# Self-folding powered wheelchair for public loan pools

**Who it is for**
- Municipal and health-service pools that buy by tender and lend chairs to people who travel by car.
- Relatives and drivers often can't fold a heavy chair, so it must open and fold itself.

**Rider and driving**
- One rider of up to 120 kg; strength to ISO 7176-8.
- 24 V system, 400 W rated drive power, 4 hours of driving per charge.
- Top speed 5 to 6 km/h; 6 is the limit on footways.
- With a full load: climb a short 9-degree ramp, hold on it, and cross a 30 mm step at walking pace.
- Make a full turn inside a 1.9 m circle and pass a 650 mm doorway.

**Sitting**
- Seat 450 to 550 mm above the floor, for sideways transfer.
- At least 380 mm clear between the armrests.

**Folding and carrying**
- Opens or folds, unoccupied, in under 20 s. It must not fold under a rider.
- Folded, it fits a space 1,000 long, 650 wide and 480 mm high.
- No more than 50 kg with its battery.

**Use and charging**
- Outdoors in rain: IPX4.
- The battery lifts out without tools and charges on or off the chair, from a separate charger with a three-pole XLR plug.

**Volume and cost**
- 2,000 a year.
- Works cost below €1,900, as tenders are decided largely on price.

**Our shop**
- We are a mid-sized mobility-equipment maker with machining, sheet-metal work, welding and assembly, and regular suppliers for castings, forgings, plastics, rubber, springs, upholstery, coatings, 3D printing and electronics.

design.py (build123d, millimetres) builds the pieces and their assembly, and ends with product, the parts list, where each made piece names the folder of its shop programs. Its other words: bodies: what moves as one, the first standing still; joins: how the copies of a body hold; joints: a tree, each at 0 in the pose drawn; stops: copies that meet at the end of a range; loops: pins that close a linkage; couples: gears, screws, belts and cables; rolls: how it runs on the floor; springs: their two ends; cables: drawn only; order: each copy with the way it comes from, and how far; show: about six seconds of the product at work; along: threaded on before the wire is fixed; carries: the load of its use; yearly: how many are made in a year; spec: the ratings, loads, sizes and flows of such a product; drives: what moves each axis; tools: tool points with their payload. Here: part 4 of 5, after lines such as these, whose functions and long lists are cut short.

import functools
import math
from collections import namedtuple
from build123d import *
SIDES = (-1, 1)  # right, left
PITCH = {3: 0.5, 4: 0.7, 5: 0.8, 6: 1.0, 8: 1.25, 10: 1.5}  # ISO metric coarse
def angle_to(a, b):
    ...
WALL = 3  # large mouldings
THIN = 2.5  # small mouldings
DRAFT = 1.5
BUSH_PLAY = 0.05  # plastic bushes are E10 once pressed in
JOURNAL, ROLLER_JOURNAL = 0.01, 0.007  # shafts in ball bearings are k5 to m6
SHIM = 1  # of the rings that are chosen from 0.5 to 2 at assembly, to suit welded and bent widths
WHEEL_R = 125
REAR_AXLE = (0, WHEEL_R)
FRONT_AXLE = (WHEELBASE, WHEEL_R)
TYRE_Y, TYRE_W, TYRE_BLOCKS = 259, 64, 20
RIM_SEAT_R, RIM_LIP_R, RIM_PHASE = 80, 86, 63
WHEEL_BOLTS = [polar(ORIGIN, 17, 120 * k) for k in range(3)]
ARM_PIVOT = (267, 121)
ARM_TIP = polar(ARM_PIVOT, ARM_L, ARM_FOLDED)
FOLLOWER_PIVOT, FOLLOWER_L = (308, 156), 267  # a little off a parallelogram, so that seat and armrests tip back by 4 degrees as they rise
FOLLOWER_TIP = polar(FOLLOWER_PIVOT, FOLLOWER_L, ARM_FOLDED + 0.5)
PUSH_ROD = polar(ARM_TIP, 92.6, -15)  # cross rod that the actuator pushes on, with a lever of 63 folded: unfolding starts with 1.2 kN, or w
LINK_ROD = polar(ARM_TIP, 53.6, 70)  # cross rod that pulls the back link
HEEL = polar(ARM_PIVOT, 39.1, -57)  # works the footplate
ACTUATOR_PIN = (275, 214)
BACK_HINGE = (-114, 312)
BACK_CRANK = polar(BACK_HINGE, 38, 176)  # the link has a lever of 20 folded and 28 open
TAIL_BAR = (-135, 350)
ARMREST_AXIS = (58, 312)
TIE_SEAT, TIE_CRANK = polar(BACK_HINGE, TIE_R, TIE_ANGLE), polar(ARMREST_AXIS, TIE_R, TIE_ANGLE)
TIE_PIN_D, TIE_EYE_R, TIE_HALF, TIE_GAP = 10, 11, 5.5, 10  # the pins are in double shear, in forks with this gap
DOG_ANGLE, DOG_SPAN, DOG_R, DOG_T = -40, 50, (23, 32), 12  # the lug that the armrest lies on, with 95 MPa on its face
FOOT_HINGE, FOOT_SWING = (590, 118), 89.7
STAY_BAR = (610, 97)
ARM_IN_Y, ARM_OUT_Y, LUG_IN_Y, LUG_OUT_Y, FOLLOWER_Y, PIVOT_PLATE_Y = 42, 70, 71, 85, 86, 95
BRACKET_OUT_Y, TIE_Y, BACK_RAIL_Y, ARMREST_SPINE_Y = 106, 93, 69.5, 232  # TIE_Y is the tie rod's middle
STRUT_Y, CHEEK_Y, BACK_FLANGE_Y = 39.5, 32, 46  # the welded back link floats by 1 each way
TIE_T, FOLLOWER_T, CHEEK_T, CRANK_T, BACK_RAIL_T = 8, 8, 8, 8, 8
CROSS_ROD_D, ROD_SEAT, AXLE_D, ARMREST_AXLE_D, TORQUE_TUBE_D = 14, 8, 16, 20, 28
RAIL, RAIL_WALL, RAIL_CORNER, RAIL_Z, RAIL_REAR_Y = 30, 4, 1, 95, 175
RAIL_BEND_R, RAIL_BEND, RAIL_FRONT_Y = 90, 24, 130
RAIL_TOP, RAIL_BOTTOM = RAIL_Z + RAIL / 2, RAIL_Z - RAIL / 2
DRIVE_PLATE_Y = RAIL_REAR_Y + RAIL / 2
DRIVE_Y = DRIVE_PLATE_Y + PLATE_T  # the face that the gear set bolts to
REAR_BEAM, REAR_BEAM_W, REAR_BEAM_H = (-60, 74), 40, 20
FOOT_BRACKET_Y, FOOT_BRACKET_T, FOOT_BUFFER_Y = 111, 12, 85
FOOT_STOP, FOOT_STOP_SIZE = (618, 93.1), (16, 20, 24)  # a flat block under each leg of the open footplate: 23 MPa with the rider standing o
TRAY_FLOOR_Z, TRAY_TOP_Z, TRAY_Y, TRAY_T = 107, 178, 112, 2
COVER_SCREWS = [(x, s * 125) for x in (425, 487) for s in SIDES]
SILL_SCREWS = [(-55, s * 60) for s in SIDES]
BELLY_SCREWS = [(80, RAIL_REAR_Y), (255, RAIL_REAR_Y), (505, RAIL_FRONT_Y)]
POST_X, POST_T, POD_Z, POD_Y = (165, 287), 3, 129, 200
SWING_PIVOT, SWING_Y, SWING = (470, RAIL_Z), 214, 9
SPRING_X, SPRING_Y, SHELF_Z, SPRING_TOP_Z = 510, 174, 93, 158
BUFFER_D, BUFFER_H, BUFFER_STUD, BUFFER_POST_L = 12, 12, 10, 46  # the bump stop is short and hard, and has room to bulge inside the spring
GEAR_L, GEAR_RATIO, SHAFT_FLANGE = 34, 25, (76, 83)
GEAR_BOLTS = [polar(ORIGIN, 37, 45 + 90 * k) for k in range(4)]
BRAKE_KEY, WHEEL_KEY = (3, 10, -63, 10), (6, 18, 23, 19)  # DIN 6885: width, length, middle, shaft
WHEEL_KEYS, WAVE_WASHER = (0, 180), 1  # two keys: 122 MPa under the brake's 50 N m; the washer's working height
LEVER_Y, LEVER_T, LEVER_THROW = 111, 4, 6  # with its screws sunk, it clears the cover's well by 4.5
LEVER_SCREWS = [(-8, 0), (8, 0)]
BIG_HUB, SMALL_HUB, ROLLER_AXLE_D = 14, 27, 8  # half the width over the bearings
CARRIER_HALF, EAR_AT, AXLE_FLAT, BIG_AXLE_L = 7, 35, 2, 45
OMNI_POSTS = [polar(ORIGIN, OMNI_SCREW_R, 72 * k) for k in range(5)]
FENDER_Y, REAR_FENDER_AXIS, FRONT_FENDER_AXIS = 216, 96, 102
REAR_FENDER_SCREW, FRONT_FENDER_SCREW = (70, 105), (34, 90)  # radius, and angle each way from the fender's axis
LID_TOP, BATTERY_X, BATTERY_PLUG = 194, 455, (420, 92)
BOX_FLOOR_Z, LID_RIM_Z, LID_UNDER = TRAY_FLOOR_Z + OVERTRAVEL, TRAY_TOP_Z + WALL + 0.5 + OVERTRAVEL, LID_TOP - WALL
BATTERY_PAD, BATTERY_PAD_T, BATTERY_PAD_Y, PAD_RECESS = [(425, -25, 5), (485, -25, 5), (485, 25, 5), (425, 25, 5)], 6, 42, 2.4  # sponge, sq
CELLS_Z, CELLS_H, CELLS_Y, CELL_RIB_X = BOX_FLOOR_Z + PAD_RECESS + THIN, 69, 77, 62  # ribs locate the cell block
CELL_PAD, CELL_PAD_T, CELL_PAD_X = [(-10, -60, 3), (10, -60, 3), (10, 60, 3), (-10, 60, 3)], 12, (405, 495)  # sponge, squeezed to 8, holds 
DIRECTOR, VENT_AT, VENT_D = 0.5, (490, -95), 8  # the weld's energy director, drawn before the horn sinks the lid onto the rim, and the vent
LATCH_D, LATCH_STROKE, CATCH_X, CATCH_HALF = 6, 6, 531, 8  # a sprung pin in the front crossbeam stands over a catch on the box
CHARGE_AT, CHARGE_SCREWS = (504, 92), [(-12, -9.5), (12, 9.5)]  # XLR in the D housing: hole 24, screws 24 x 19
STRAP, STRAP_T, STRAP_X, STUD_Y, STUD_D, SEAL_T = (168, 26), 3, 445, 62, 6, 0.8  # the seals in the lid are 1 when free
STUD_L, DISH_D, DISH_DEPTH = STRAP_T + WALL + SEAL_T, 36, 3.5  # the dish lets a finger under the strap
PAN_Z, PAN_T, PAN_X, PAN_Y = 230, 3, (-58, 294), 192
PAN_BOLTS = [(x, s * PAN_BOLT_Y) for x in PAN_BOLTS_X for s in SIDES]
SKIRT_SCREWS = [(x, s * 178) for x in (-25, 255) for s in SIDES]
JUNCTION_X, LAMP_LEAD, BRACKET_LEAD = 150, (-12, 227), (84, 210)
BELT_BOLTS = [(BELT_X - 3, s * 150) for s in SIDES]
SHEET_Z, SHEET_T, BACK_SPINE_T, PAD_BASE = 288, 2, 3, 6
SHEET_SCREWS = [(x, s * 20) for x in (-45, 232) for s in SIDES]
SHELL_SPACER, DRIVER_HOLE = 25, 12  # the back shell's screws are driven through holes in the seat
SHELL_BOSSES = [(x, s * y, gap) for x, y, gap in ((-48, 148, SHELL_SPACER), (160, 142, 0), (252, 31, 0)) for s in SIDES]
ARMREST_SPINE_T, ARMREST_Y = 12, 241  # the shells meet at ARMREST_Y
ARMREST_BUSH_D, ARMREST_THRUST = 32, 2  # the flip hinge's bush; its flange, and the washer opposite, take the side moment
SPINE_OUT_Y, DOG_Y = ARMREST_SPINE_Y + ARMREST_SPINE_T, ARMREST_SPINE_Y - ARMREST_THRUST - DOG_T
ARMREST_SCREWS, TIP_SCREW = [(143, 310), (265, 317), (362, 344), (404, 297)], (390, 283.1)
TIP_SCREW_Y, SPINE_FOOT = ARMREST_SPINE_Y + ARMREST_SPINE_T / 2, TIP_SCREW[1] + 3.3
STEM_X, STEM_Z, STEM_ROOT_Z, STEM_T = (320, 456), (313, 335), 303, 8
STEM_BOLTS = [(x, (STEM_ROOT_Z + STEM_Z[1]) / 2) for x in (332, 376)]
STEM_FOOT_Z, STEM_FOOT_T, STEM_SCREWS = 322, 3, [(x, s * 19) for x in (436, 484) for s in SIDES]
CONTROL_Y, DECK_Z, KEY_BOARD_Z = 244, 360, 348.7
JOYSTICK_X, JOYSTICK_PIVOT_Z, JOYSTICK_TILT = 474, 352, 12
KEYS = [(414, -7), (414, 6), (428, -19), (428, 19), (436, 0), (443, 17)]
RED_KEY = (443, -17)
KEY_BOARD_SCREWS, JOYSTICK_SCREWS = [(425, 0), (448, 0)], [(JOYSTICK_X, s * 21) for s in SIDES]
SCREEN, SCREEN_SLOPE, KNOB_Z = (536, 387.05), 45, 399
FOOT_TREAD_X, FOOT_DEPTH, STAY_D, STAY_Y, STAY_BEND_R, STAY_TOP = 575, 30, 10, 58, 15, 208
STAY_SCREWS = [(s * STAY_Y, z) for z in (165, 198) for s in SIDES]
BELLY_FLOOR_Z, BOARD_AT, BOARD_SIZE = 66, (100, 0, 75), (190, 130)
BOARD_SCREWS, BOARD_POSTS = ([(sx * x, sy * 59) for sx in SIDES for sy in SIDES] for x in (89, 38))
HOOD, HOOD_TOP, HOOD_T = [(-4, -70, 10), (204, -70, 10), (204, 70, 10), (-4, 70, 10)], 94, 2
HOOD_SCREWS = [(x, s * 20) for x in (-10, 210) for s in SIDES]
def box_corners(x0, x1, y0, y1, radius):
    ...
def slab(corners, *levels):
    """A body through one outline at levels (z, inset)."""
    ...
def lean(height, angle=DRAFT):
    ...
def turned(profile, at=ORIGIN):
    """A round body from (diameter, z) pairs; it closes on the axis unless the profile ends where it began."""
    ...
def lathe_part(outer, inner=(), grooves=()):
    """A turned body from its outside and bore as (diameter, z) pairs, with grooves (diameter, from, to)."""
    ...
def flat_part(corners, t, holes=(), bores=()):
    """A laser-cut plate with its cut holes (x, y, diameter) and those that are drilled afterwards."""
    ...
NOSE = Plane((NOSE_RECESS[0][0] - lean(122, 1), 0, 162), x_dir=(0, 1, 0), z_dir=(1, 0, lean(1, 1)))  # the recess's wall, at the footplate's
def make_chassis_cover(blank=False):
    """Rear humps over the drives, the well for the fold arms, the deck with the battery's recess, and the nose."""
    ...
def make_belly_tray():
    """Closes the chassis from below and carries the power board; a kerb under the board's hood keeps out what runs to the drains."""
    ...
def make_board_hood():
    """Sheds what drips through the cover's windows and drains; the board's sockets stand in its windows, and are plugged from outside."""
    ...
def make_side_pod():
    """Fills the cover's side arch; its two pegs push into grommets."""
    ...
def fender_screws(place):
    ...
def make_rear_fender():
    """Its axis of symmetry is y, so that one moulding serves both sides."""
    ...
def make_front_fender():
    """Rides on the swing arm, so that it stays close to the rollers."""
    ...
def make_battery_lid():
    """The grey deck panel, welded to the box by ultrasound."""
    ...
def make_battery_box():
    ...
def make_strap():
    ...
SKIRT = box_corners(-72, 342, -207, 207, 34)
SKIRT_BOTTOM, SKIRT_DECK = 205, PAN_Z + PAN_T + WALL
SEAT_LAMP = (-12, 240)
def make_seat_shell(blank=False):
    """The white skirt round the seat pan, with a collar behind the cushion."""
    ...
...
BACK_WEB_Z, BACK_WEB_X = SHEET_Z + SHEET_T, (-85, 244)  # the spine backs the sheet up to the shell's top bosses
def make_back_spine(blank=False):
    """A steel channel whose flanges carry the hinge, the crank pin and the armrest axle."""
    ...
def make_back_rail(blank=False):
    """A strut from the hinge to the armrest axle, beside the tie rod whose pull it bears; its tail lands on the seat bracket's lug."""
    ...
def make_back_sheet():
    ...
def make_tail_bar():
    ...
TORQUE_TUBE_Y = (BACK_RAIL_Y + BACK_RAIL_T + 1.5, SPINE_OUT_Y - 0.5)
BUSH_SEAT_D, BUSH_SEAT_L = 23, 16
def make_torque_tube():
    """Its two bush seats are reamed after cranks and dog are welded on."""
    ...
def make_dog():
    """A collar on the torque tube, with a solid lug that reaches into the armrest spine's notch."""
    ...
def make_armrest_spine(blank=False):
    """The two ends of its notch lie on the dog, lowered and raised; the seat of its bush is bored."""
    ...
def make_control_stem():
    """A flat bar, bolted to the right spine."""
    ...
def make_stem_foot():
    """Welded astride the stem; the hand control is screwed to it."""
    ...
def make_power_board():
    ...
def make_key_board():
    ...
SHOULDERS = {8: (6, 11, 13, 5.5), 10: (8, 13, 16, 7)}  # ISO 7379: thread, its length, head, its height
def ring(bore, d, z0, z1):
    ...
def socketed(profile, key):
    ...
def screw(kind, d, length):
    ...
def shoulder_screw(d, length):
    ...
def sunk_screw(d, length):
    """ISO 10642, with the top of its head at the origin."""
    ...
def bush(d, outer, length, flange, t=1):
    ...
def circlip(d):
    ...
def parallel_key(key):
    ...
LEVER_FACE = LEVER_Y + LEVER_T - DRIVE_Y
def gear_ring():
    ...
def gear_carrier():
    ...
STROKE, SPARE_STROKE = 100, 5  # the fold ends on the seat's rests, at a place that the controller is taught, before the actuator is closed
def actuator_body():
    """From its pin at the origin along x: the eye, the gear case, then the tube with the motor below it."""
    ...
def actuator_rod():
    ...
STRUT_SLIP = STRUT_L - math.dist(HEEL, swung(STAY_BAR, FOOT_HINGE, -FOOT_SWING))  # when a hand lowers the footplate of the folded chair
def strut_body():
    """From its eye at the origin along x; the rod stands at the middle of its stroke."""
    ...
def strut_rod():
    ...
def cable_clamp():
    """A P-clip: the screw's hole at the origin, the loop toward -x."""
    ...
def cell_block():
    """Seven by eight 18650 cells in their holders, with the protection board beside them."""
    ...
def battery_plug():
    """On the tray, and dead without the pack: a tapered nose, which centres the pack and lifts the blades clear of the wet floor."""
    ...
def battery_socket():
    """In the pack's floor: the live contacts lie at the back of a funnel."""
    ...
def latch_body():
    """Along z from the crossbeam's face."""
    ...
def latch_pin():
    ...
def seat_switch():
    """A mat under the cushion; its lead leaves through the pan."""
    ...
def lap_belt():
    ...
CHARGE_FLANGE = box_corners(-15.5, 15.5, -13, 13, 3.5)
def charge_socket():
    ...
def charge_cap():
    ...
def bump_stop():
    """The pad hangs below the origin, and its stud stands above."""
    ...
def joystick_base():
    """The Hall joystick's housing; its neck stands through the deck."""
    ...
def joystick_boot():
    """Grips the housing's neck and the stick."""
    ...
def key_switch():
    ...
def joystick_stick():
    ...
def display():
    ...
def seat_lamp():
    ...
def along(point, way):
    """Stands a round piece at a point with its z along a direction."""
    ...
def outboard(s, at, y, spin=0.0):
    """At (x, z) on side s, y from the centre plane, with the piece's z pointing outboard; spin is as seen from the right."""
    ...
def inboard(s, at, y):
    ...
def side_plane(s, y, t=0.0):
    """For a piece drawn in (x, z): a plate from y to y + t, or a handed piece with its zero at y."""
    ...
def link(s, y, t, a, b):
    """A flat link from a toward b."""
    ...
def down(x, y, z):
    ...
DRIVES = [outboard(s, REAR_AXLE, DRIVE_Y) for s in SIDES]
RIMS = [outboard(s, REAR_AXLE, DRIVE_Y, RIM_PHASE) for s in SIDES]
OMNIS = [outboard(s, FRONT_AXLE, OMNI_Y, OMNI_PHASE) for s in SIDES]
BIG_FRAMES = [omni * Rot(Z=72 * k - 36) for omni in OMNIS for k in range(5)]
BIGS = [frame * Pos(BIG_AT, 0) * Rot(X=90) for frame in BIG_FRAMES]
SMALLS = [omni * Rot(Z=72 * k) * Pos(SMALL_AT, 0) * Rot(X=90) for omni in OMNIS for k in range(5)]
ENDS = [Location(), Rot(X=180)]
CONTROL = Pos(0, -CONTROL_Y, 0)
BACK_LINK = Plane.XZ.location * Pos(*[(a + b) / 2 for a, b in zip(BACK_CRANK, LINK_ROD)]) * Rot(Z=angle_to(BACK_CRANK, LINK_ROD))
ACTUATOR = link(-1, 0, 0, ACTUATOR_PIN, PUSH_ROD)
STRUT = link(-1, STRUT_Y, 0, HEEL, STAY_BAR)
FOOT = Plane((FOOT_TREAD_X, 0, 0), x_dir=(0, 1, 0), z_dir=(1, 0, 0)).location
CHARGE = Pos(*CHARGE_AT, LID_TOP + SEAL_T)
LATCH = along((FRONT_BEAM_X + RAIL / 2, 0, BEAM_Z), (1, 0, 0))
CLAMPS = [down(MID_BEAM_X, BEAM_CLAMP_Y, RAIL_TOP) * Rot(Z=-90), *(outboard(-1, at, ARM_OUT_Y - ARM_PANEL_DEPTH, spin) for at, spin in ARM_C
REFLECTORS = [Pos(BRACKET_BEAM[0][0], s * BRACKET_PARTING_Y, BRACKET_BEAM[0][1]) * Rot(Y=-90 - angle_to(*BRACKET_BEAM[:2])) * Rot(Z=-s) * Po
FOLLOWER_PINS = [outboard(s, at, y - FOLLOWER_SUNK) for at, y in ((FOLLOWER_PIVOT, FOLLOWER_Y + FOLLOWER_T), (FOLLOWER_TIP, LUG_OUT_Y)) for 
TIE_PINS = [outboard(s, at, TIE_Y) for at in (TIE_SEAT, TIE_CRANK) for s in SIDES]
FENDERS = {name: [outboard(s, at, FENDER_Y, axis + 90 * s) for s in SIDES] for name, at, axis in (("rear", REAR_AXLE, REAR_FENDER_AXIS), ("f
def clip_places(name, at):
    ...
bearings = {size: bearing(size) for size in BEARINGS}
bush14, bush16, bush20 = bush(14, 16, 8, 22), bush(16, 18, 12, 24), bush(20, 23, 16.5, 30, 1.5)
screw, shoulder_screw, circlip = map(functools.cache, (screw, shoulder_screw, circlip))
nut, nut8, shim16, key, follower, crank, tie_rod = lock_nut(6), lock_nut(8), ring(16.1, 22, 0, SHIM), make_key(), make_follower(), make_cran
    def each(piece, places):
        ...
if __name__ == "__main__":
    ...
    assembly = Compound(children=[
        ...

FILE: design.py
        *each(make_lever_grip(), [Plane((GRIP_AT[0], s * (LEVER_Y + LEVER_T / 2), WHEEL_R + GRIP_AT[1]), x_dir=(0, 1, 0), z_dir=(-1, 0, 0)).location for s in SIDES]),  # Lever grip
        *each(gear_ring(), DRIVES),  # Ring gear
        *each(ring(8, 14, 3, 12.4), DRIVES),  # Sun gear
        *each(gear_carrier(), RIMS),  # Planet carrier
        *each(make_output_housing(), DRIVES),  # Output housing
        *each(screw("cap", 5, 60), [p * Pos(*at, GEAR_L + 8) for p in DRIVES for at in GEAR_BOLTS]),  # Gear screw
        *each(bearings["6004"][0], [p * Pos(Z=z) for p in DRIVES for z in (35, 53)]),  # Wheel bearing inner
        *each(bearings["6004"][1], [p * Pos(Z=z) for p in DRIVES for z in (35, 53)]),  # Wheel bearing outer
        *each(ring(20.2, 26, 47, 53), DRIVES),  # Wheel bearing spacer
        *each(lathe_part([(42, 66), (42, 73)], [(38, 66), (38, 70), (25, 68), (25, 69), (29, 73)]), DRIVES),  # Shaft seal
        *each(make_wheel_shaft(), RIMS),  # Wheel shaft
        *each(circlip(20), [p * Pos(Z=33.8) for p in DRIVES]),  # Wheel shaft circlip
        *each(parallel_key(WHEEL_KEY), [p * Rot(Z=angle) for p in RIMS for angle in WHEEL_KEYS]),  # Wheel key
        *each(make_rim(), RIMS),  # Rim
        *each(tyre(), [outboard(s, REAR_AXLE, TYRE_Y, RIM_PHASE) for s in SIDES]),  # Tyre
        *each(screw("button", 6, 12), [p * Pos(*at, 87.5) for p in RIMS for at in WHEEL_BOLTS]),  # Wheel bolt
        side_plane(-1, SWING_Y) * make_right_swing_arm(),  # Right swing arm-1
        side_plane(1, SWING_Y) * make_left_swing_arm(),  # Left swing arm-1
        *each(bush20, [p for s in SIDES for p in (outboard(s, SWING_PIVOT, SWING_Y), inboard(s, SWING_PIVOT, SWING_Y + SWING_DEPTH))]),  # Swing bush
        *each(make_swing_pin(), [outboard(s, SWING_PIVOT, RAIL_FRONT_Y + RAIL / 2) for s in SIDES]),  # Swing pin
        *each(ring(8.4, 20, 0, 2), [inboard(s, SWING_PIVOT, RAIL_FRONT_Y - RAIL / 2) for s in SIDES]),  # Swing pin washer
        *each(screw("cap", 8, 16), [inboard(s, SWING_PIVOT, RAIL_FRONT_Y - RAIL / 2 - 2) for s in SIDES]),  # Swing pin screw
        *each(make_spring(), [Pos(SPRING_X, s * SPRING_Y, SHELF_Z) for s in SIDES]),  # Front spring
        *each(make_bump_stop_post(), [Pos(SPRING_X, s * SPRING_Y, SPRING_TOP_Z) for s in SIDES]),  # Bump stop post
        *each(bump_stop(), [Pos(SPRING_X, s * SPRING_Y, SPRING_TOP_Z - BUFFER_POST_L) for s in SIDES]),  # Bump stop
        *each(turned([(20, 0), (16, REBOUND_PAD)]), [Pos(SPRING_X, s * SPRING_Y, SHELF_Z - SHELF_T - REBOUND_PAD) for s in SIDES]),  # Rebound pad
        *each(screw("button", 6, 16), [Pos(SPRING_X, s * SPRING_Y, SPRING_TOP_Z + SPRING_BRACKET_T) for s in SIDES]),  # Bump stop screw
        *each(make_stub_axle(), OMNIS),  # Stub axle
        *each(ring(8.4, 24, 0, 2), [inboard(s, FRONT_AXLE, SWING_Y - 24) for s in SIDES]),  # Stub axle washer
        *each(screw("cap", 8, 16), [inboard(s, FRONT_AXLE, SWING_Y - 26) for s in SIDES]),  # Stub axle screw
        *each(bearings["6003"][0], [p * Pos(Z=z) for p in OMNIS for z in (-24, 4)]),  # Hub bearing inner
        *each(bearings["6003"][1], [p * Pos(Z=z) for p in OMNIS for z in (-24, 4)]),  # Hub bearing outer
        *each(circlip(17), [p * Pos(Z=14.05) for p in OMNIS]),  # Hub circlip
        *each(make_omni_hub(), OMNIS),  # Omni hub
        *each(make_omni_plate(), OMNIS),  # Omni plate
        *each(make_omni_cap(), OMNIS),  # Omni cap
        *each(screw("button", 5, 40), [p * Pos(*at, CAP_PLATE[1]) for p in OMNIS for at in OMNI_POSTS]),  # Omni screw
        *each(make_roller_carrier(), [p * end for p in BIG_FRAMES for end in ENDS]),  # Roller carrier
        *each(make_large_tread(), BIGS),  # Large tread
        *each(make_large_core(), BIGS),  # Large core
        *each(turned(both_ends([(ROLLER_AXLE_D + ROLLER_JOURNAL, BIG_AXLE_L / 2 - 0.5), (7.2, BIG_AXLE_L / 2)])), BIGS),  # Large axle
        *each(bearings["608"][0], [p * end * Pos(Z=BIG_HUB - 7) for p in BIGS for end in ENDS]),  # Large bearing inner
        *each(bearings["608"][1], [p * end * Pos(Z=BIG_HUB - 7) for p in BIGS for end in ENDS]),  # Large bearing outer
        *each(ring(ROLLER_AXLE_D + 0.2, 12, 7 - BIG_HUB, BIG_HUB - 7), BIGS),  # Large bearing spacer
        *each(make_small_tread(), SMALLS),  # Small tread
        *each(make_small_core(), SMALLS),  # Small core
        *each(make_small_axle(), SMALLS),  # Small axle
        *each(bearings["608"][0], [p * end * Pos(Z=SMALL_HUB - 7) for p in SMALLS for end in ENDS]),  # Small bearing inner
        *each(bearings["608"][1], [p * end * Pos(Z=SMALL_HUB - 7) for p in SMALLS for end in ENDS]),  # Small bearing outer
        *each(ring(ROLLER_AXLE_D + 0.2, 12, 7 - SMALL_HUB, SMALL_HUB - 7), SMALLS),  # Small bearing spacer
        *each(screw("cap", 3, 8), [p * along((AXLE_FLAT, 0, s * EAR_AT), (1, 0, 0)) for p in SMALLS for s in SIDES]),  # Small axle screw
        Location() * make_chassis_cover(),  # Chassis cover-1
        *each(screw("pan", 4.2, 9.5), [Pos(*at, TRAY_TOP_Z + WALL) for at in COVER_SCREWS]),  # Cover screw
        *each(screw("pan", 4.2, 38), [down(*at, REAR_BEAM[1] - REAR_BEAM_H / 2) for at in SILL_SCREWS]),  # Sill screw
        CHARGE * charge_socket(),  # Charge socket-1
        CHARGE * charge_cap(),  # Charge socket cap-1
        Pos(*CHARGE_AT, LID_TOP) * flat_part(CHARGE_FLANGE, 1, [(0, 0, 23.6), *((*at, 3) for at in CHARGE_SCREWS)]),  # Charge socket gasket-1
        *each(ring(3, 6, 0, 1), [CHARGE * Pos(*at, 2) for at in CHARGE_SCREWS]),  # Charge socket seal
        *each(screw("cap", 3, 10), [CHARGE * Pos(*at, 2 + SEAL_T) for at in CHARGE_SCREWS]),  # Charge socket screw
        Pos(*CHARGE_AT, LID_TOP - WALL - 4) * flat_part(CHARGE_FLANGE, 4, [(0, 0, 24), *((*at, 3) for at in CHARGE_SCREWS)]),  # Charge socket plate-1
        Location() * make_belly_tray(),  # Belly tray-1
        *each(screw("pan", 4.2, 13), [down(x, s * y, RAIL_BOTTOM - WALL) for x, y in BELLY_SCREWS for s in SIDES]),  # Belly screw
        Pos(*BOARD_AT) * make_power_board(),  # Power board-1
        *each(screw("pan", 2.9, 8), [Pos(*BOARD_AT) * Pos(*at, 1.6) for at in BOARD_SCREWS]),  # Power board screw
        Location() * make_board_hood(),  # Board hood-1
        *each(screw("pan", 2.9, 8), [Pos(*at, BOARD_AT[2] + HOOD_T) for at in HOOD_SCREWS]),  # Hood screw
        *each(cable_clamp(), CLAMPS),  # Trunk cable clamp
        *each(screw("pan", 3.5, 9.5), [p * Pos(Z=1.6) for p in CLAMPS]),  # Cable clamp screw
        *each(lathe_part([(14, -1.5), (14, 0), (10, 0), (10, POST_T), (14, POST_T), (14, POST_T + 1.5)], [(6.6, -1.5), (6.6, POST_T + 1.5)]), [outboard(s, (x, POD_Z), DRIVE_PLATE_Y) for s in SIDES for x in POST_X]),  # Pod grommet
        *each(make_side_pod(), [outboard(s, (0, POD_Z), POD_Y) for s in SIDES]),  # Side pod
        *each(make_rear_fender(), FENDERS["rear"]),  # Rear fender
        *each(screw("button", 5, 10), [p * Pos(*at, DRIVE_Y - FENDER_Y + WALL) for p in FENDERS["rear"] for at in fender_screws(REAR_FENDER_SCREW)]),  # Rear fender screw
        *each(make_front_fender(), FENDERS["front"]),  # Front fender
        *each(screw("button", 5, 16), [p * Pos(*at, WALL) for p in FENDERS["front"] for at in fender_screws(FRONT_FENDER_SCREW)]),  # Front fender screw
        Pos(*BATTERY_PLUG, BOX_FLOOR_Z) * battery_socket(),  # Battery socket-1
        *each(sunk_screw(3, 8), [Pos(*at, TRAY_FLOOR_Z) for at in SOCKET_SCREWS]),  # Socket screw
        Location() * make_battery_box(),  # Battery box-1
        *each(flat_part(BATTERY_PAD, BATTERY_PAD_T), [Pos(0, s * BATTERY_PAD_Y, TRAY_FLOOR_Z) for s in SIDES]),  # Battery pad
        LATCH * latch_body(),  # Latch body-1
        LATCH * latch_pin(),  # Latch pin-1
        Pos(BATTERY_X, 0, CELLS_Z) * cell_block(),  # Cell block-1
        *each(flat_part(CELL_PAD, CELL_PAD_T), [down(x, 0, LID_UNDER) for x in CELL_PAD_X]),  # Cell pad
        Pos(*VENT_AT, BOX_FLOOR_Z + THIN) * turned([(19, 0), (19, 0.3)]),  # Vent membrane-1
        Pos(*BATTERY_PLUG, TRAY_FLOOR_Z) * battery_plug(),  # Battery plug-1
        Location() * make_battery_lid(),  # Battery lid-1
        Pos(STRAP_X, 0, LID_TOP) * make_strap(),  # Strap-1
        *each(lathe_part([(STUD_D, -STUD_L), (STUD_D, 0), (18, 0), (18, 1.6), (16, 2.6)], [(4, -STUD_L), (4, 0.5)]), [Pos(STRAP_X, s * STUD_Y, LID_TOP + STRAP_T) for s in SIDES]),  # Strap stud
        *each(socketed([(3.2, -5), (4, -4.6), (4, 0), (10, 0), (10, 1), (7, 2.2)], 2.5), [down(STRAP_X, s * STUD_Y, LID_TOP - WALL - SEAL_T) for s in SIDES]),  # Strap screw
        *each(ring(STUD_D, 10, 0, 1), [down(STRAP_X, s * STUD_Y, LID_TOP - WALL) for s in SIDES]),  # Strap seal
        side_plane(-1, ARM_PARTING_Y) * make_right_fold_arm(),  # Right fold arm-1
        side_plane(1, ARM_PARTING_Y) * make_left_fold_arm(),  # Left fold arm-1
        *each(bush16, [outboard(s, ARM_PIVOT, ARM_PARTING_Y + ARM_HUB) for s in SIDES]),  # Arm bush
        *each(shim16, [inboard(s, ARM_PIVOT, PIVOT_PLATE_Y - 0.1) for s in SIDES]),  # Arm shim
        outboard(-1, ARM_PIVOT, 0) * make_arm_axle(),  # Arm axle-1
        *each(circlip(16), clip_places("arm", ARM_PIVOT)),  # Arm axle circlip
        *each(make_cross_rod(), [outboard(-1, at, 0) for at in (PUSH_ROD, LINK_ROD)]),  # Cross rod
        *each(screw("cap", 8, 20), [outboard(s, at, ARM_PARTING_Y + ROD_SCREW_SEAT) for s in SIDES for at in (PUSH_ROD, LINK_ROD)]),  # Cross rod screw
        *each(make_rod_spacer(), [inboard(s, PUSH_ROD, ARM_IN_Y) for s in SIDES]),  # Rod spacer
        *each(follower, [outboard(s, FOLLOWER_PIVOT, FOLLOWER_Y, angle_to(FOLLOWER_PIVOT, FOLLOWER_TIP)) for s in SIDES]),  # Follower
        *each(bush14, [inboard(s, FOLLOWER_PIVOT, PIVOT_PLATE_Y) for s in SIDES]),  # Follower pivot bush
        *each(bush14, [inboard(s, FOLLOWER_TIP, FOLLOWER_Y) for s in SIDES]),  # Follower tip bush
        *each(make_follower_sleeve(), FOLLOWER_PINS),  # Follower sleeve
        *each(screw("button", 8, 30), [p * Pos(Z=FOLLOWER_SLEEVE[0][-1][1]) for p in FOLLOWER_PINS[:2]]),  # Follower pivot screw
        *each(nut8, [inboard(s, FOLLOWER_PIVOT, FOLLOWER_Y) for s in SIDES]),  # Follower pivot nut
        *each(screw("button", 8, 25), [p * Pos(Z=FOLLOWER_SLEEVE[0][-1][1]) for p in FOLLOWER_PINS[2:]]),  # Follower tip screw
        side_plane(-1, BRACKET_PARTING_Y) * make_right_seat_bracket(),  # Right seat bracket-1
        side_plane(1, BRACKET_PARTING_Y) * make_left_seat_bracket(),  # Left seat bracket-1
        *each(slab(box_corners(-36, 36, -8, 8, 2), (0, 0), (2.5, 0.8)), REFLECTORS),  # Reflector

        *each(bush(10, 12, 15, 18), [inboard(s, ARM_TIP, LUG_IN_Y) for s in SIDES]),  # Arm tip bush
        *each(shoulder_screw(10, 30), [outboard(s, ARM_TIP, ARM_OUT_Y - SHOULDER_SUNK) for s in SIDES]),  # Arm tip screw
        *each(bush16, [p for s in SIDES for p in (outboard(s, BACK_HINGE, BRACKET_OUT_Y), inboard(s, BACK_HINGE, BRACKET_PARTING_Y + HINGE_IN))]),  # Hinge bush
        *each(shim16, [outboard(s, BACK_HINGE, BACK_RAIL_Y + BACK_RAIL_T + 0.1) for s in SIDES]),  # Hinge shim
        ACTUATOR * actuator_body(),  # Actuator body-1
        ACTUATOR * actuator_rod(),  # Actuator rod-1
        *each(make_axle_spacer(), [inboard(s, ACTUATOR_PIN, BRACKET_PARTING_Y + PIN_IN) for s in SIDES]),  # Axle spacer
        *each(lathe_part([(8.3, -3.2), (8.3, 2.5), (11, 2.5), (11, 3.5)], [(5, -3.2), (5, 3.5)]), [inboard(s, BRACKET_LEAD, BRACKET_PARTING_Y) for s in SIDES]),  # Lead bush
        Location() * make_seat_pan(),  # Seat pan-1
        *each(screw("button", 6, 16), [Pos(*at, PAN_Z + PAN_T) for at in PAN_BOLTS]),  # Pan bolt
        *each(nut, [down(*at, PAN_Z - BRACKET_LIP) for at in PAN_BOLTS]),  # Pan nut
        Pos(JUNCTION_X, 0, PAN_Z) * slab(box_corners(-25, 25, -30, 30, 3), (-14, 0), (0, 0)),  # Seat junction-1
        Pos(Z=PAN_Z + PAN_T) * seat_switch(),  # Seat switch-1
        Location() * lap_belt(),  # Lap belt-1
        *each(screw("button", 6, 16), [Pos(*at, PAN_Z + PAN_T + 2) for at in BELT_BOLTS]),  # Belt bolt
        *each(nut, [down(*at, PAN_Z) for at in BELT_BOLTS]),  # Belt nut
        Location() * make_seat_shell(),  # Seat shell-1
        *each(screw("pan", 4.2, 9.5), [Pos(*at, SKIRT_DECK) for at in SKIRT_SCREWS]),  # Seat shell screw
        *each(seat_lamp(), [outboard(s, SEAT_LAMP, SKIRT[2][1] - lean(SEAT_LAMP[1] - SKIRT_BOTTOM)) * Rot(X=s * DRAFT) for s in SIDES]),  # Seat lamp
        Location() * make_cushion(),  # Cushion-1
        *each(make_link_cheek(), [BACK_LINK * Pos(Z=z) for z in (CHEEK_Y, -CHEEK_Y - CHEEK_T)]),  # Link cheek
        BACK_LINK * make_link_web(),  # Link web-1
        *each(bush14, [outboard(s, at, CHEEK_Y + CHEEK_T) for s in SIDES for at in (BACK_CRANK, LINK_ROD)]),  # Link bush
        Location() * make_back_spine(),  # Back spine-1
        *each(make_back_rail(), [link(s, BACK_RAIL_Y, BACK_RAIL_T, BACK_HINGE, ARMREST_AXIS) for s in SIDES]),  # Back rail
        *each(make_hinge_spacer(), [outboard(s, BACK_HINGE, BACK_FLANGE_Y) for s in SIDES]),  # Hinge spacer
        *each(make_rail_spacer(), [outboard(s, ARMREST_AXIS, BACK_FLANGE_Y) for s in SIDES]),  # Rail spacer
        *each(make_seat_axle(), [outboard(-1, at, 0) for at in (BACK_HINGE, ACTUATOR_PIN)]),  # Seat axle
        *each(circlip(16), clip_places("seat", BACK_HINGE) + clip_places("seat", ACTUATOR_PIN)),  # Seat axle circlip
        outboard(-1, BACK_CRANK, 0) * make_crank_pin(),  # Crank pin-1
        *each(circlip(14), clip_places("crank", BACK_CRANK)),  # Crank pin circlip
        outboard(-1, TAIL_BAR, 0) * make_tail_bar(),  # Tail bar-1
        *each(screw("button", 6, 12), [outboard(s, TAIL_BAR, BACK_FLANGE_Y) for s in SIDES]),  # Tail bar screw
        Pos(Z=SHEET_Z) * make_back_sheet(),  # Back sheet-1
        *each(screw("button", 6, 16), [down(*at, SHEET_Z) for at in SHEET_SCREWS]),  # Back sheet screw
        *each(nut, [Pos(*at, BACK_WEB_Z + BACK_SPINE_T) for at in SHEET_SCREWS]),  # Back sheet nut
        down(*AXLE_PEG, SHEET_Z) * screw("button", 6, 16),  # Axle peg-1
        Pos(LAMP_X, 0, LAMP_Z) * slab(box_corners(-8, 8, -88, 88, 2), (0, 0), (6, 0)),  # Back lamp-1
        Location() * make_back_shell(),  # Back shell-1
        Location() * make_lamp_lens(),  # Lamp lens-1
        *each(ring(4.5, 8, 0, SHELL_SPACER), [Pos(x, y, SHEET_Z + SHEET_T) for x, y, gap in SHELL_BOSSES if gap]),  # Back shell spacer
        *each(screw("pan", 4.2, 38), [down(x, y, SHEET_Z) for x, y, gap in SHELL_BOSSES if gap]),  # Spacer screw
        *each(screw("pan", 4.2, 16), [down(x, y, SHEET_Z) for x, y, gap in SHELL_BOSSES if not gap]),  # Back shell screw
        down(0, 0, SHEET_Z + PAD_BASE) * make_back_pad(),  # Back pad-1
        outboard(-1, ARMREST_AXIS, 0) * make_armrest_axle(),  # Armrest axle-1
        Pos(ARMREST_AXIS[0], 0, ARMREST_AXIS[1] + ARMREST_AXLE_D / 2) * lathe_part([(7.8, -3.5), (7.8, 0), (10, 0), (10, 1)], [(6, -3.5), (6, 1)]),  # Axle lead bush-1
        *each(circlip(20), clip_places("armrest", ARMREST_AXIS)),  # Armrest circlip
        *each(make_torque_tube(), [outboard(s, ARMREST_AXIS, TORQUE_TUBE_Y[0]) for s in SIDES]),  # Torque tube
        *each(bush20, [inboard(s, ARMREST_AXIS, TORQUE_TUBE_Y[0]) for s in SIDES]),  # Torque tube bush
        *each(ring(ARMREST_AXLE_D + BUSH_PLAY, BUSH_SEAT_D, -15, 0), [outboard(s, ARMREST_AXIS, TORQUE_TUBE_Y[1]) for s in SIDES]),  # Torque tube liner
        *each(ring(20.2, 42, 0, ARMREST_THRUST), [outboard(s, ARMREST_AXIS, SPINE_OUT_Y + 0.05) for s in SIDES]),  # Armrest washer
        *each(ring(20.1, 28, 0, SHIM), [outboard(s, ARMREST_AXIS, SPINE_OUT_Y + ARMREST_THRUST + 0.05) for s in SIDES]),  # Armrest shim
        *each(crank, [link(s, y, CRANK_T, ARMREST_AXIS, TIE_CRANK) for s in SIDES for y in (TIE_Y - TIE_GAP / 2 - CRANK_T, TIE_Y + TIE_GAP / 2)]),  # Crank
        *each(make_dog(), [outboard(s, ARMREST_AXIS, DOG_Y, DOG_ANGLE - DOG_SPAN / 2) for s in SIDES]),  # Dog
        *each(tie_rod, [link(s, TIE_Y - TIE_T / 2, TIE_T, TIE_SEAT, TIE_CRANK) for s in SIDES]),  # Tie rod
        *each(ring(TIE_PIN_D + BUSH_PLAY, TIE_PIN_D + 2, -TIE_T / 2, TIE_T / 2), TIE_PINS),  # Tie rod bush
        *each(make_tie_pin(), TIE_PINS),  # Tie pin
        *each(circlip(TIE_PIN_D), [place(s, at, TIE_Y + way * (PINS["tie"][1] + 0.05)) for at in (TIE_SEAT, TIE_CRANK) for s in SIDES for place, way in ((outboard, 1), (inboard, -1))]),  # Tie pin circlip
        *each(make_armrest_spine(), [side_plane(s, ARMREST_SPINE_Y, ARMREST_SPINE_T) for s in SIDES]),  # Armrest spine
        *each(bush(TORQUE_TUBE_D, ARMREST_BUSH_D, ARMREST_SPINE_T + ARMREST_THRUST, 40, ARMREST_THRUST), [inboard(s, ARMREST_AXIS, ARMREST_SPINE_Y) for s in SIDES]),  # Armrest bush
        side_plane(-1, ARMREST_Y) * make_right_armrest_outer(),  # Right armrest outer-1
        side_plane(1, ARMREST_Y) * make_left_armrest_outer(),  # Left armrest outer-1
        side_plane(-1, ARMREST_Y) * make_right_armrest_inner(),  # Right armrest inner-1
        side_plane(1, ARMREST_Y) * make_left_armrest_inner(),  # Left armrest inner-1
        *each(screw("pan", 3.5, 25), [inboard(s, at, ARMREST_SPINE_Y - THIN) for s in SIDES for at in ARMREST_SCREWS]),  # Armrest screw
        *each(screw("cap", 4, 12), [down(TIP_SCREW[0], s * TIP_SCREW_Y, TIP_SCREW[1]) for s in SIDES]),  # Armrest tip screw
        side_plane(-1, SPINE_OUT_Y) * make_control_stem(),  # Control stem-1
        CONTROL * Pos(Z=STEM_FOOT_Z) * make_stem_foot(),  # Stem foot-1
        CONTROL * make_stem_grommet(),  # Stem grommet-1
        *each(screw("button", 6, 20), [outboard(-1, at, SPINE_OUT_Y + STEM_T) for at in STEM_BOLTS]),  # Stem bolt
        CONTROL * make_control_base(),  # Control base-1
        *each(screw("pan", 4.2, 13), [CONTROL * Pos(*at, STEM_FOOT_Z + STEM_FOOT_T) for at in STEM_SCREWS]),  # Stem screw
        CONTROL * make_control_top(),  # Control top-1
        *each(screw("pan", 2.9, 9.5), [CONTROL * down(*at, z - THIN) for at, z in CONTROL_SCREWS]),  # Control screw
        CONTROL * Pos(Z=KEY_BOARD_Z) * make_key_board(),  # Key board-1
        *each(screw("pan", 2.9, 8), [CONTROL * down(*at, KEY_BOARD_Z) for at in KEY_BOARD_SCREWS]),  # Key board screw
        *each(key_switch(), [CONTROL * Pos(*at, KEY_BOARD_Z + 1.6) for at in KEYS + [RED_KEY]]),  # Key switch
        CONTROL * make_key_membrane(),  # Key membrane-1
        *each(key, [CONTROL * Pos(*at, KEY_Z) for at in KEYS]),  # Key
        CONTROL * Pos(*RED_KEY, KEY_Z) * key,  # Power key-1
        CONTROL * Pos(JOYSTICK_X, 0) * joystick_base(),  # Joystick base-1
        CONTROL * Pos(JOYSTICK_X, 0) * joystick_boot(),  # Joystick boot-1
        CONTROL * Pos(JOYSTICK_X, 0) * joystick_stick(),  # Joystick stick-1
        *each(screw("pan", 2.9, 9.5), [CONTROL * down(*at, 347) for at in JOYSTICK_SCREWS]),  # Joystick screw
        CONTROL * Pos(JOYSTICK_X, 0, KNOB_Z) * make_knob(),  # Joystick knob-1
        CONTROL * Pos(SCREEN[0], 0, SCREEN[1]) * Rot(Y=-SCREEN_SLOPE) * display(),  # Display-1
        FOOT * make_footplate(),  # Footplate-1
        *each(make_foot_pin(), [outboard(s, FOOT_HINGE, 0) for s in SIDES]),  # Footplate pin
        *each(circlip(12), [outboard(s, FOOT_HINGE, FOOT_PIN_CLIP + 0.05) for s in SIDES]),  # Footplate circlip
        *each(ring(12.1, 18, 0, SHIM), [outboard(s, FOOT_HINGE, FOOT_PIN_CLIP + CLIPS[12][1] + 0.1) for s in SIDES]),  # Footplate shim
        *each(make_foot_stop(), [inboard(s, FOOT_STOP, FOOT_BRACKET_Y) for s in SIDES]),  # Footplate stop
        FOOT * Pos(Z=STAY_BAR[0] - FOOT_TREAD_X) * make_stay(),  # Stay-1
        *each(screw("pan", 4.2, 25), [FOOT * Pos(*at, FOOT_DEPTH + STAY_D) for at in STAY_SCREWS]),  # Stay screw
        STRUT * strut_body(),  # Strut body-1
        STRUT * strut_rod(),  # Strut rod-1
        inboard(-1, HEEL, ARM_IN_Y) * shoulder_screw(8, 5),  # Strut screw-1
        *each(turned([(12, 0), (9, FOOT_TREAD_X - NOSE.origin.X - 0.1)]), [Pos(0, s * FOOT_BUFFER_Y) * NOSE.location for s in SIDES]),  # Footplate buffer
    ])


# ---------------------------------------------------------------- the product


def made(material, finish, **more):
    return {"material": material, "finish": finish, **more}


def bought(name, material=None, finish=None, grams=None, **more):
    return {"bought": name, **{k: v for k, v in (("material", material), ("finish", finish), ("grams", grams)) if v}, **more}


def thread(d, start, end, male=False):
    return {"male": male, "d": d, "pitch": PITCH[d], "from": list(start), "to": list(end)}


def plain_bush(size, grams):
    return bought(f"flanged plain bush {size}, plastic", "filled pa6 with solid lubricant", "dark grey plastic", grams)


def metal_bush(size, grams):
    return bought(f"{size}, steel-backed PTFE, 250 MPa", "steel with a bronze and ptfe lining", "tin", grams)


def clip(d):
    return bought(f"shaft circlip DIN 471 {d} x {CLIPS[d][1]}", "spring steel", "blackened spring steel", round(d * d / 300, 1), flexible=True)


def shoulder(d, length):
    m, long = SHOULDERS[d][:2]
    return bought(f"shoulder screw {d} x {length}, M{m}, ISO 7379, 12.9", "alloy steel 12.9", "blackened steel", round(0.0062 * d * d * (length + 24)), threads=[thread(m, (0, 0, 0), (0, 0, -long), True)])


ALU, SHEET_ALU, CAST, STEEL, SHAFT = "aluminium 6061-T6", "aluminium 5052-H32", "aluminium A380", "structural steel S355", "steel C45"
BLACK, WHITE, DARK, FABRIC = "#1c1c1e paint", "#ececec plastic", "#3c3d40 plastic", "#8e8e90 fabric"
MOTOR = "frameless brushless motor 70 x 10, 24 V 200 W, 0.64 N m at 3100 rpm, Hall sensors"
BRAKE = "spring-applied brake 2 N m, 24 V 11 W, bore 10, with release cam, detent and switch"
GEARBOX = "planetary reducer set 25 : 1, two stages, 50 N m, size 70, bore 19 with two keyways"
ACTUATOR_UNIT = "electric linear actuator 24 V 3.4 A, 6000 N, 6.5 mm/s, stroke 105, parallel motor 42 x 66, gears 64 : 1, ball screw 14 x 4 with a wrap-spring brake that holds 8000 N, with limit switches and 10 k position potentiometer"
FRICTION_STRUT = "friction strut 18 x 8, 150 N both ways, stroke 90, eyes 8 and 10"
JOYSTICK = "Hall joystick 3.3 V, two axes with two opposed outputs each, spring centred"
PLUNGER = "index plunger M10 x 30, pin 6, stroke 6, spring return, with knob"

PIECES = {
    **{name: made(ALU, BLACK) for name in ("Side rail", "Middle crossbeam", "Front crossbeam", "Rear crossbeam", "Gusset", "Drive plate", "Pivot plate", "Footplate bracket", "Footplate stop", "Pod post")},  # the welded frame is aged as one before its pivots are reamed
    **{name: made(SHEET_ALU, BLACK) for name in ("Spring bracket", "Battery tray", "Seat pan")},
    **{name: made(STEEL, BLACK) for name in ("Brake lever", "Link cheek", "Link web", "Tie rod", "Stay", "Follower", "Back spine", "Back rail", "Control stem", "Stem foot")},
    **{name: made(STEEL, "zinc steel") for name in ("Torque tube", "Crank", "End shield")},
    **{name: made(SHAFT, "zinc steel") for name in ("Stub axle", "Footplate pin", "Wheel shaft", "Follower sleeve")},
    **{name: made("alloy steel 42CrMo4", "zinc steel") for name in ("Arm axle", "Seat axle", "Crank pin", "Small axle", "Armrest axle", "Swing pin", "Cross rod", "Tie pin")},  # bought quenched and tempered
    **{name: made(ALU, "aluminium") for name in ("Motor housing", "Rotor hub", "Armrest spine")},
    **{name: made(ALU, "black anodised aluminium") for name in ("Tail bar", "Rod spacer", "Axle spacer", "Hinge spacer", "Rail spacer", "Output housing", "Bump stop post")},
    **{name: made(CAST, "#2e2f32 paint") for name in ("Right fold arm", "Left fold arm", "Right seat bracket", "Left seat bracket", "Omni hub")},
    **{name: made("aluminium A356", "#2e2f32 paint") for name in ("Right swing arm", "Left swing arm")},
    **{name: made("ASA", WHITE) for name in ("Chassis cover", "Seat shell", "Back shell", "Right armrest outer", "Left armrest outer")},
    **{name: made("ASA", "#c9c9cb plastic") for name in ("Right armrest inner", "Left armrest inner")},
    **{name: made("PP", DARK) for name in ("Rear fender", "Front fender")},
    **{name: made("PP V0", DARK) for name in ("Belly tray", "Board hood")},
    **{name: made("PA6-GF30", "#1a1a1c plastic") for name in ("Footplate", "Large core", "Small core")},
    **{name: made("rubber NR", "#2a2a2c rubber") for name in ("Large tread", "Small tread")},
    **{name: made("foam", FABRIC) for name in ("Cushion", "Back pad")},
    **{name: made("FR4", "green") for name in ("Power board", "Key board")},
    "Rotor shaft": made(SHAFT, "steel"), "Rim": made(CAST, "#141416 paint"), "Omni plate": made(CAST, BLACK), "Omni cap": made("ASA", "#1c1c1e plastic"), "Roller carrier": made(CAST, "aluminium"),
    "Back sheet": made(SHEET_ALU, "aluminium"), "Front spring": made("spring steel", "blackened steel"), "Side pod": made("ASA", "#58595c plastic"), "Lever grip": made("TPE", "#d8252b plastic"),
    "Battery box": made("PC-ABS V0", DARK), "Battery lid": made("PC-ABS V0", "#b4b4b6 plastic"), "Strap": made("leather", "#a8662c leather"), "Lamp lens": made("PC", "#ffffff plastic"),
    "Control base": made("PC-ABS", DARK), "Control top": made("PC-ABS", "#78838a plastic"), "Joystick knob": made("rubber EPDM", "#38383a rubber"), "Stem grommet": made("rubber EPDM", "#38383a rubber"),
    "Anti-tip fork": made("mild steel S235", BLACK), "Dog": made("cast steel", "zinc steel"), "Key membrane": made("silicone", "#232325 rubber"),
    "Key": made("silicone", "#232325 rubber"), "Power key": made("silicone", "#e0353b rubber", folder="key"),
    "Stator": bought(MOTOR, "laminated silicon steel and copper", "copper", 190), "Rotor": bought(MOTOR, "steel ring with neodymium magnets", "nickel", 55),
    "Brake body": bought(BRAKE, "mild steel S235", "zinc steel", 380), "Brake disc": bought(BRAKE, "steel hub, lined disc", "black", 45),
    "Brake cam": bought(BRAKE, "mild steel S235", "zinc steel", 24, threads=[thread(4, (*at, LEVER_FACE), (*at, LEVER_FACE + 7)) for at in LEVER_SCREWS]),
    "Ring gear": bought(GEARBOX, "steel", "blackened steel", 520), "Sun gear": bought(GEARBOX, "steel", "steel", 8), "Planet carrier": bought(GEARBOX, "steel", "steel", 300),
    "Actuator body": bought(ACTUATOR_UNIT, "aluminium and steel", "aluminium", 1250), "Actuator rod": bought(ACTUATOR_UNIT, "stainless steel", "chrome", 290),
    "Strut body": bought(FRICTION_STRUT, "steel", "black paint", 110), "Strut rod": bought(FRICTION_STRUT, "steel", "blackened steel", 85),
    "Footplate buffer": bought("self-adhesive rubber foot 12 x 6", "rubber", "black rubber", 0.7),
    "Joystick base": bought(JOYSTICK, "plastic", "#2a2a2c plastic", 45), "Joystick stick": bought(JOYSTICK, "steel", "blackened steel", 25),
    **{f"{name} bearing {part}": bought(f"BEARING {size}") for name, size in (("Motor", 6901), ("Wheel", 6004), ("Hub", 6003), ("Large", 608), ("Small", 608)) for part in ("inner", "outer")},
    "Tyre": bought("solid polyurethane tyre 10 x 2.5 for a 160 rim, with eight drive slots", "polyurethane foam", "#2c2c2e rubber", 1150),
    "Anti-tip wheel": bought("polyurethane wheel 50 x 24 with sleeve, bore 6", "polyurethane", "#e02a2e plastic", 48), "Anti-tip sleeve": bought("polyurethane wheel 50 x 24 with sleeve, bore 6", "steel", "zinc steel", 12),
    "Joystick boot": bought("rubber joystick bellows 38 x 26 for an 8 stick", "rubber", "#2a2a2c rubber", 8), "Key switch": bought("tactile switch 6 x 6 x 5, surface mount, 1.6 N", "pa6", "black plastic", 0.3),
    "Seat junction": bought("sealed terminal block with keyed connectors, 1 in and 6 out, 24 V 6 A, self-adhesive", "plastic and brass", "black plastic", 35),
    "Shaft seal": bought("rotary shaft seal 25 x 42 x 7, type A, nbr", "rubber", "black rubber", 12),
    "Brake key": bought("parallel key DIN6885 A 3 x 3 x 10", SHAFT, "bright steel", 0.7), "Wheel key": bought("parallel key DIN6885 A 6 x 6 x 18", SHAFT, "bright steel", 4.7),
    "Bump stop": bought(f"polyurethane stop buffer {BUFFER_D} x {BUFFER_H}, 95 Shore A, stud M4 x {BUFFER_STUD}", "polyurethane rubber", "black rubber", 3, threads=[thread(4, (0, 0, 0), (0, 0, BUFFER_STUD), True)]), "Rebound pad": bought("self-adhesive rubber foot 20 x 8", "rubber", "black rubber", 2.5),
    "Back shell spacer": bought("plain spacer 4.5 x 8 x 25", "pa6", "black plastic", 1), "Lead bush": bought("open cable bush 8 x 5", "rubber", "black rubber", 0.3),
    "Torque tube liner": bought("plain bush 20 x 23 x 15, plastic", "filled pa6 with solid lubricant", "dark grey plastic", 2), "Armrest washer": bought("thrust washer 20 x 42 x 2", "steel", "zinc steel", 16),
    "Motor lead seal": bought("rubber cable grommet for 6 mm cable, hole 8.5", "rubber", "black rubber", 0.4), "Hall lead seal": bought("rubber cable grommet for 3 mm cable, hole 5", "rubber", "black rubber", 0.2),
    "Trunk cable clamp": bought("P-clip cable clamp for 7 mm cable, hole 3.8", "pa6", "black plastic", 0.6), "Axle lead bush": bought("open cable bush 7.5 x 6", "rubber", "black rubber", 0.2),
    "Tube plug": bought("ribbed insert for square tube 30 x 30 x 4", "HDPE", "black plastic", 5),
    "Pod grommet": bought("rubber grommet 7 x 10 for 3 mm sheet", "rubber", "black rubber", 0.6),
    "Cell block": bought("lithium battery 7S8P of 18650 cells, 25.2 V 20 Ah, with protection board, thermistor and 40 A fuse", "lithium-ion cells", "#3a78b8 plastic", 2900),
    "Battery plug": bought("blade battery plug, 3 poles, keyed, 40 A", "plastic and brass", "black plastic", 18, threads=[thread(3, (s * 25, 0, -TRAY_T), (s * 25, 0, -8)) for s in SIDES]), "Battery socket": bought("blade battery socket, 3 poles, keyed, sealed, 40 A", "plastic and brass", "black plastic", 24),
    "Latch body": bought(PLUNGER, "steel", "zinc steel", 14, threads=[thread(10, (0, 0, 0), (0, 0, -RAIL), True)]), "Latch pin": bought(PLUNGER, "stainless steel and plastic", "black plastic", 13),
    "Seat switch": bought("seat occupancy switch mat 140 x 140, normally closed, opens at 50 N, self-adhesive", "plastic", "black plastic", 25), "Seat rest": bought("self-adhesive rubber pad 20 x 8 x 2", "rubber", "black rubber", 0.4),
    "Lap belt": bought("wheelchair lap belt 38, with push-button buckle and two anchor plates", "polyester webbing and steel", "black fabric", 170),
    "Motor wave washer": bought("wave spring washer for bearing 6901, 23.6 x 19.5 x 0.3, 35 N", "spring steel", "blackened spring steel", 0.3, flexible=True),
    **{name: bought("shim ring DIN 988 16 x 22 x 1", "steel", "bright steel", 1.4) for name in ("Arm shim", "Hinge shim")},
    "Armrest shim": bought("shim ring DIN 988 20 x 28 x 1", "steel", "bright steel", 2.4), "Footplate shim": bought("shim ring DIN 988 12 x 18 x 1", "steel", "bright steel", 1.1),
    # The spacers back up the inner rings while an axle is pressed through a pair of bearings
    **{f"{name} bearing spacer": bought(f"bearing spacer {size}", "aluminium", "aluminium", grams) for name, size, grams in (("Large", "8.2 x 12 x 14", 2.3), ("Small", "8.2 x 12 x 40", 6.5), ("Wheel", "20.2 x 26 x 6", 3.4))},
    "Charge socket": bought("XLR panel socket, 3 poles, D housing, 16 A, IP65", "zinc and plastic", "black plastic", 22), "Charge socket cap": bought("sealing cap for XLR socket", "rubber", "black rubber", 1.5),
    "Charge socket gasket": bought("flange gasket for the D housing, 1 thick, epdm", "rubber", "black rubber", 0.4), "Charge socket seal": bought("sealing washer 3 x 6 x 1, epdm", "rubber", "black rubber", 0.03),
    "Charge socket plate": bought("fixing plate for the D housing, 2 x M3", "steel", "zinc steel", 10, threads=[thread(3, (*at, 0), (*at, 4)) for at in CHARGE_SCREWS]),
    "Battery pad": bought("self-adhesive sponge rubber pad 60 x 50 x 6, soft, 10 kPa at 25 %", "foam rubber", "black rubber", 2), "Cell pad": bought("self-adhesive sponge rubber strip 120 x 20 x 12", "foam rubber", "black rubber", 4),
    "Vent membrane": bought("self-adhesive membrane vent 19 on a polyester backing, IP67, opens fully at 0.3 bar", "polyester", "white plastic", 0.1), "Strap seal": bought("sealing washer 6 x 10 x 1, epdm", "rubber", "black rubber", 0.1),
    "Strap stud": bought("binding post M4 x 7, head 18", "stainless steel", "stainless steel", 6, threads=[thread(4, (0, 0, -STUD_L), (0, 0, 0.5))]),
    "Strap screw": bought("binding screw M4 x 5, head 10", "stainless steel", "stainless steel", 1.5, threads=[thread(4, (0, 0, 0), (0, 0, -5), True)]),
    "Back lamp": bought("LED light bar 176 x 16, 24 V 3 W, self-adhesive", "plastic", "white plastic", 22), "Seat lamp": bought("LED marker lamp 52 x 36, 24 V 0.5 W, self-adhesive", "plastic", WHITE, 12),
    "Reflector": bought("self-adhesive reflector 72 x 16", "acrylic", "white plastic", 3),
    "Display": bought("LCD module 1.3 inch, 3.3 V, with cover glass 58 x 48", "glass", "#0c0c0e plastic", 16),
    "Large axle": bought(f"hardened dowel pin ISO 8734 {ROLLER_AXLE_D} x {BIG_AXLE_L}", "steel", "bright steel", 17.7),
    "Swing bush": plain_bush("20 x 23 x 16.5", 3), "Torque tube bush": plain_bush("20 x 23 x 16.5", 3), "Arm bush": plain_bush("16 x 18 x 12", 1.2), "Link bush": plain_bush("14 x 16 x 8", 0.9),
    "Follower pivot bush": plain_bush("14 x 16 x 8", 0.9), "Follower tip bush": plain_bush("14 x 16 x 8", 0.9), "Arm tip bush": plain_bush("10 x 12 x 15", 1),
    "Hinge bush": metal_bush("flanged plain bush 16 x 18 x 12", 6), "Tie rod bush": metal_bush("plain bush 10 x 12 x 8", 2), "Armrest bush": metal_bush("flanged plain bush 28 x 32 x 14", 26),
    "Wheel shaft circlip": clip(20), "Armrest circlip": clip(20), "Hub circlip": clip(17), "Arm axle circlip": clip(16), "Seat axle circlip": clip(16), "Crank pin circlip": clip(14), "Footplate circlip": clip(12), "Tie pin circlip": clip(10),
    "Arm tip screw": shoulder(10, 30), "Strut screw": shoulder(8, 5),
    "Swing pin washer": bought("plain washer 8.4 x 20 x 2", "steel", "zinc steel", 4), "Stub axle washer": bought("large washer ISO 7093 M8", "steel", "zinc steel", 6),
    # Machine screws that have no lock nut come with a locking patch, which their names don't say
    **{name: bought(size) for size, names in {
        "ISO7040 M6": ["Anti-tip nut", "Pan nut", "Back sheet nut", "Belt nut"], "ISO7040 M8": ["Fork nut", "Follower pivot nut"], "ISO4762 M3x8": ["Small axle screw"], "ISO4762 M3x10": ["Charge socket screw"], "ISO10642 M3x8": ["Socket screw"], "ISO4762 M4x12": ["Shield screw", "Armrest tip screw"], "ISO4762 M4x30": ["Brake screw"], "ISO4762 M5x60": ["Gear screw"],
        "ISO4762 M8x16": ["Swing pin screw", "Stub axle screw"], "ISO4762 M8x20": ["Cross rod screw"], "ISO10642 M4x10": ["Lever screw"],
        "ISO7380 M5x10": ["Rear fender screw"], "ISO7380 M5x16": ["Front fender screw"], "ISO7380 M5x40": ["Omni screw"],
        "ISO7380 M6x12": ["Wheel bolt", "Tail bar screw"], "ISO7380 M6x16": ["Pan bolt", "Back sheet screw", "Axle peg", "Belt bolt", "Bump stop screw"], "ISO7380 M6x20": ["Stem bolt"], "ISO7380 M8x25": ["Follower tip screw", "Fork bolt"], "ISO7380 M8x30": ["Follower pivot screw"], "ISO7380 M6x45": ["Anti-tip bolt"],
        "TAPPING 2.9x8": ["Power board screw", "Hood screw", "Key board screw"], "TAPPING 2.9x9.5": ["Control screw", "Joystick screw"], "TAPPING 3.5x9.5": ["Cable clamp screw"], "TAPPING 3.5x25": ["Armrest screw"],
        "TAPPING 4.2x9.5": ["Cover screw", "Seat shell screw"], "TAPPING 4.2x13": ["Belly screw", "Stem screw"], "TAPPING 4.2x16": ["Back shell screw"], "TAPPING 4.2x25": ["Stay screw"], "TAPPING 4.2x38": ["Sill screw", "Spacer screw"]}.items() for name in names},
}
for name in ("Omni screw", "Wheel bolt", "Anti-tip bolt"):
    PIECES[name]["finish"] = "zinc steel"
for name, piece in PIECES.items():
    if "bought" not in piece:
        piece.setdefault("folder", name.lower().replace(" ", "_").replace("-", "_"))


RIGHT, LEFT = 1, 2
HANDS = {RIGHT: ("right", -1), LEFT: ("left", 1)}
X, Y, Z = (1, 0, 0), (0, 1, 0), (0, 0, 1)


def nth(n, *pieces, of=1):
    """The copies of these pieces that go to the nth place, when each place takes so many."""
    return [f"{piece}-{(n - 1) * of + k + 1}" for piece in pieces for k in range(of)]


def one(*pieces):
    return nth(1, *pieces)


def both(*pieces, of=1):
    return nth(1, *pieces, of=2 * of)


def handed(n, *pieces):
    return [f"{HANDS[n][0].title()} {piece}-1" for piece in pieces]


def point(at, y=0.0):
    return [at[0], y, at[1]]


def vec(way, length=1.0):
    return [round(v * length, 4) for v in way]


def z_of(place):
    return tuple(Plane(place).z_dir)


def x_of(place):
    return tuple(Plane(place).x_dir)


def hinge(name, on, moves, at, axis=Y, **more):
    return {"name": name, "type": "hinge", "on": on, "moves": moves, "at": vec(at), "axis": vec(axis), **more}


def joined(how, these, those):
    """Each of these to its share of those."""
    return [[a, those[k * len(those) // len(these)], how] for k, a in enumerate(these)]


def put(copies, way=None, travel=60, *then):
    if then:
        return {"put": copies, "path": [vec(way, travel), *(vec(w, t) for w, t in zip(then[::2], then[1::2]))]}
    return {"put": copies, "from": vec(way), "travel": travel} if way else {"put": copies}


def group(name, *steps):
    return {"group": name, "steps": list(steps)}


def minus(way):
    return tuple(-v for v in way)


def clamp_steps(*copies):
    return [put(nth(k, piece), z_of(CLAMPS[k - 1]), 20) for k in copies for piece in ("Trunk cable clamp", "Cable clamp screw")]


def clamps(*copies):
    return [copy for k in copies for copy in nth(k, "Trunk cable clamp", "Cable clamp screw")]


BODIES = {
    "frame": [],
    "fold arms": one("Right fold arm", "Left fold arm", "Strut screw") + both("Arm bush", "Cross rod", "Rod spacer", "Arm tip screw") + both("Cross rod screw", of=2) + clamps(2, 3),
    "seat": one("Right seat bracket", "Left seat bracket", "Seat pan", "Seat junction", "Seat shell", "Cushion", "Seat switch", "Lap belt") + both("Belt bolt", "Belt nut", "Reflector") + clamps(4, 5) + nth(2, "Seat axle") + nth(2, "Seat axle circlip", of=2) + nth(2, "Follower sleeve", of=2) + both("Tie pin", "Arm tip bush", "Lead bush", "Follower tip screw", "Axle spacer", "Seat lamp") + both("Tie pin circlip", "Hinge bush", "Seat shell screw", of=2) + both("Pan bolt", "Pan nut", of=3),
    "actuator": one("Actuator body"),
    "ram": one("Actuator rod"),
    "back link": one("Link web") + both("Link cheek") + both("Link bush", of=2),
    "backrest": one("Back spine", "Seat axle", "Crank pin", "Tail bar", "Back sheet", "Back lamp", "Back shell", "Lamp lens", "Back pad", "Armrest axle", "Axle peg", "Axle lead bush") + both("Back rail", "Hinge spacer", "Rail spacer", "Armrest washer", "Armrest shim", "Hinge shim", "Seat axle circlip", "Crank pin circlip", "Tail bar screw", "Armrest circlip", "Back shell spacer", "Spacer screw") + both("Back sheet screw", "Back sheet nut", "Back shell screw", of=2),
    "footplate": one("Footplate", "Stay") + both("Stay screw", of=2),
    "strut": one("Strut body"),
    "strut rod": one("Strut rod"),
    "latch": one("Latch pin"),
    "joystick": one("Joystick stick", "Joystick knob"),
    "battery": one("Battery box", "Cell block", "Vent membrane", "Battery socket", "Battery lid", "Strap", "Charge socket", "Charge socket cap", "Charge socket gasket", "Charge socket plate") + both("Cell pad", "Strap stud", "Strap seal", "Strap screw", "Charge socket seal", "Charge socket screw"),
}
ACTUATOR_AXIS = x_of(ACTUATOR)

JOINTS = [
    hinge("fold", "frame", "fold arms", point(ARM_PIVOT)),
    hinge("seat tilt", "fold arms", "seat", point(ARM_TIP)),
    hinge("actuator swing", "seat", "actuator", point(ACTUATOR_PIN)),
    {"name": "unfold", "type": "slide", "on": "actuator", "moves": "ram", "at": point(ACTUATOR_PIN), "axis": vec(ACTUATOR_AXIS), "range": [0, STROKE], "after": {"strut slip": 0}},
    hinge("backrest", "seat", "backrest", point(BACK_HINGE)),
    hinge("back link", "fold arms", "back link", point(LINK_ROD)),
    hinge("footplate", "frame", "footplate", point(FOOT_HINGE)),
    hinge("strut swing", "fold arms", "strut", point(HEEL, -STRUT_Y)),
    {"name": "strut slip", "type": "slide", "on": "strut", "moves": "strut rod", "at": point(HEEL, -STRUT_Y), "axis": vec(minus(x_of(STRUT))), "range": [0, round(STRUT_SLIP, 1)], "after": {"unfold": 0}, "holds_by": one("Strut rod", "Strut body")},
    {"name": "battery latch", "type": "slide", "on": "frame", "moves": "latch", "at": vec(LATCH.position), "axis": vec(X), "range": [0, LATCH_STROKE], "holds_by": one("Latch pin", "Latch body")},
    {"name": "battery", "type": "slide", "on": "frame", "moves": "battery", "at": [BATTERY_X, 0, BOX_FLOOR_Z], "axis": vec(Z), "range": [0, 90], "comes_out": True, "after": {"battery latch": LATCH_STROKE}, "holds_by": one("Latch pin", "Battery box")},
]
LOOPS = [
    {"between": ["ram", "fold arms"], "at": point(PUSH_ROD), "axis": vec(Y)},
    {"between": ["back link", "backrest"], "at": point(BACK_CRANK), "axis": vec(Y)},
    {"between": ["strut rod", "footplate"], "at": point(STAY_BAR, -STRUT_Y), "axis": vec(Y)},
]
STOPS = [{"joint": "unfold", "at": STROKE, "between": one("Actuator rod", "Actuator body")}]
STOPS += [{"joint": joint, "at": at, "between": one("Footplate", stop)} for joint, end in (("unfold", STROKE), ("strut slip", round(STRUT_SLIP, 1))) for at, stop in ((0, "Footplate buffer"), (end, "Footplate stop"))]
STOPS += [{"joint": "battery latch", "at": at, "between": one("Latch pin", "Latch body")} for at in (0, LATCH_STROKE)]
COUPLES, SPRINGS, DRIVE_LIST = [], [], [{"joint": "unfold", "by": one("Actuator body", "Actuator rod"), "rated": 6000, "peak": 7000, "speed": 6.5, "brake": True}]
JOINS = [
    *joined("weld", both("Side rail"), one("Middle crossbeam")), *joined("weld", both("Side rail"), one("Front crossbeam")), *joined("weld", both("Drive plate"), both("Side rail")),
    *joined("weld", both("Drive plate"), one("Rear crossbeam")), *joined("weld", both("Pivot plate"), one("Middle crossbeam")), *joined("weld", both("Footplate bracket"), one("Front crossbeam")),
    *joined("weld", both("Footplate bracket"), both("Side rail")), *joined("weld", both("Footplate stop"), both("Footplate bracket")),
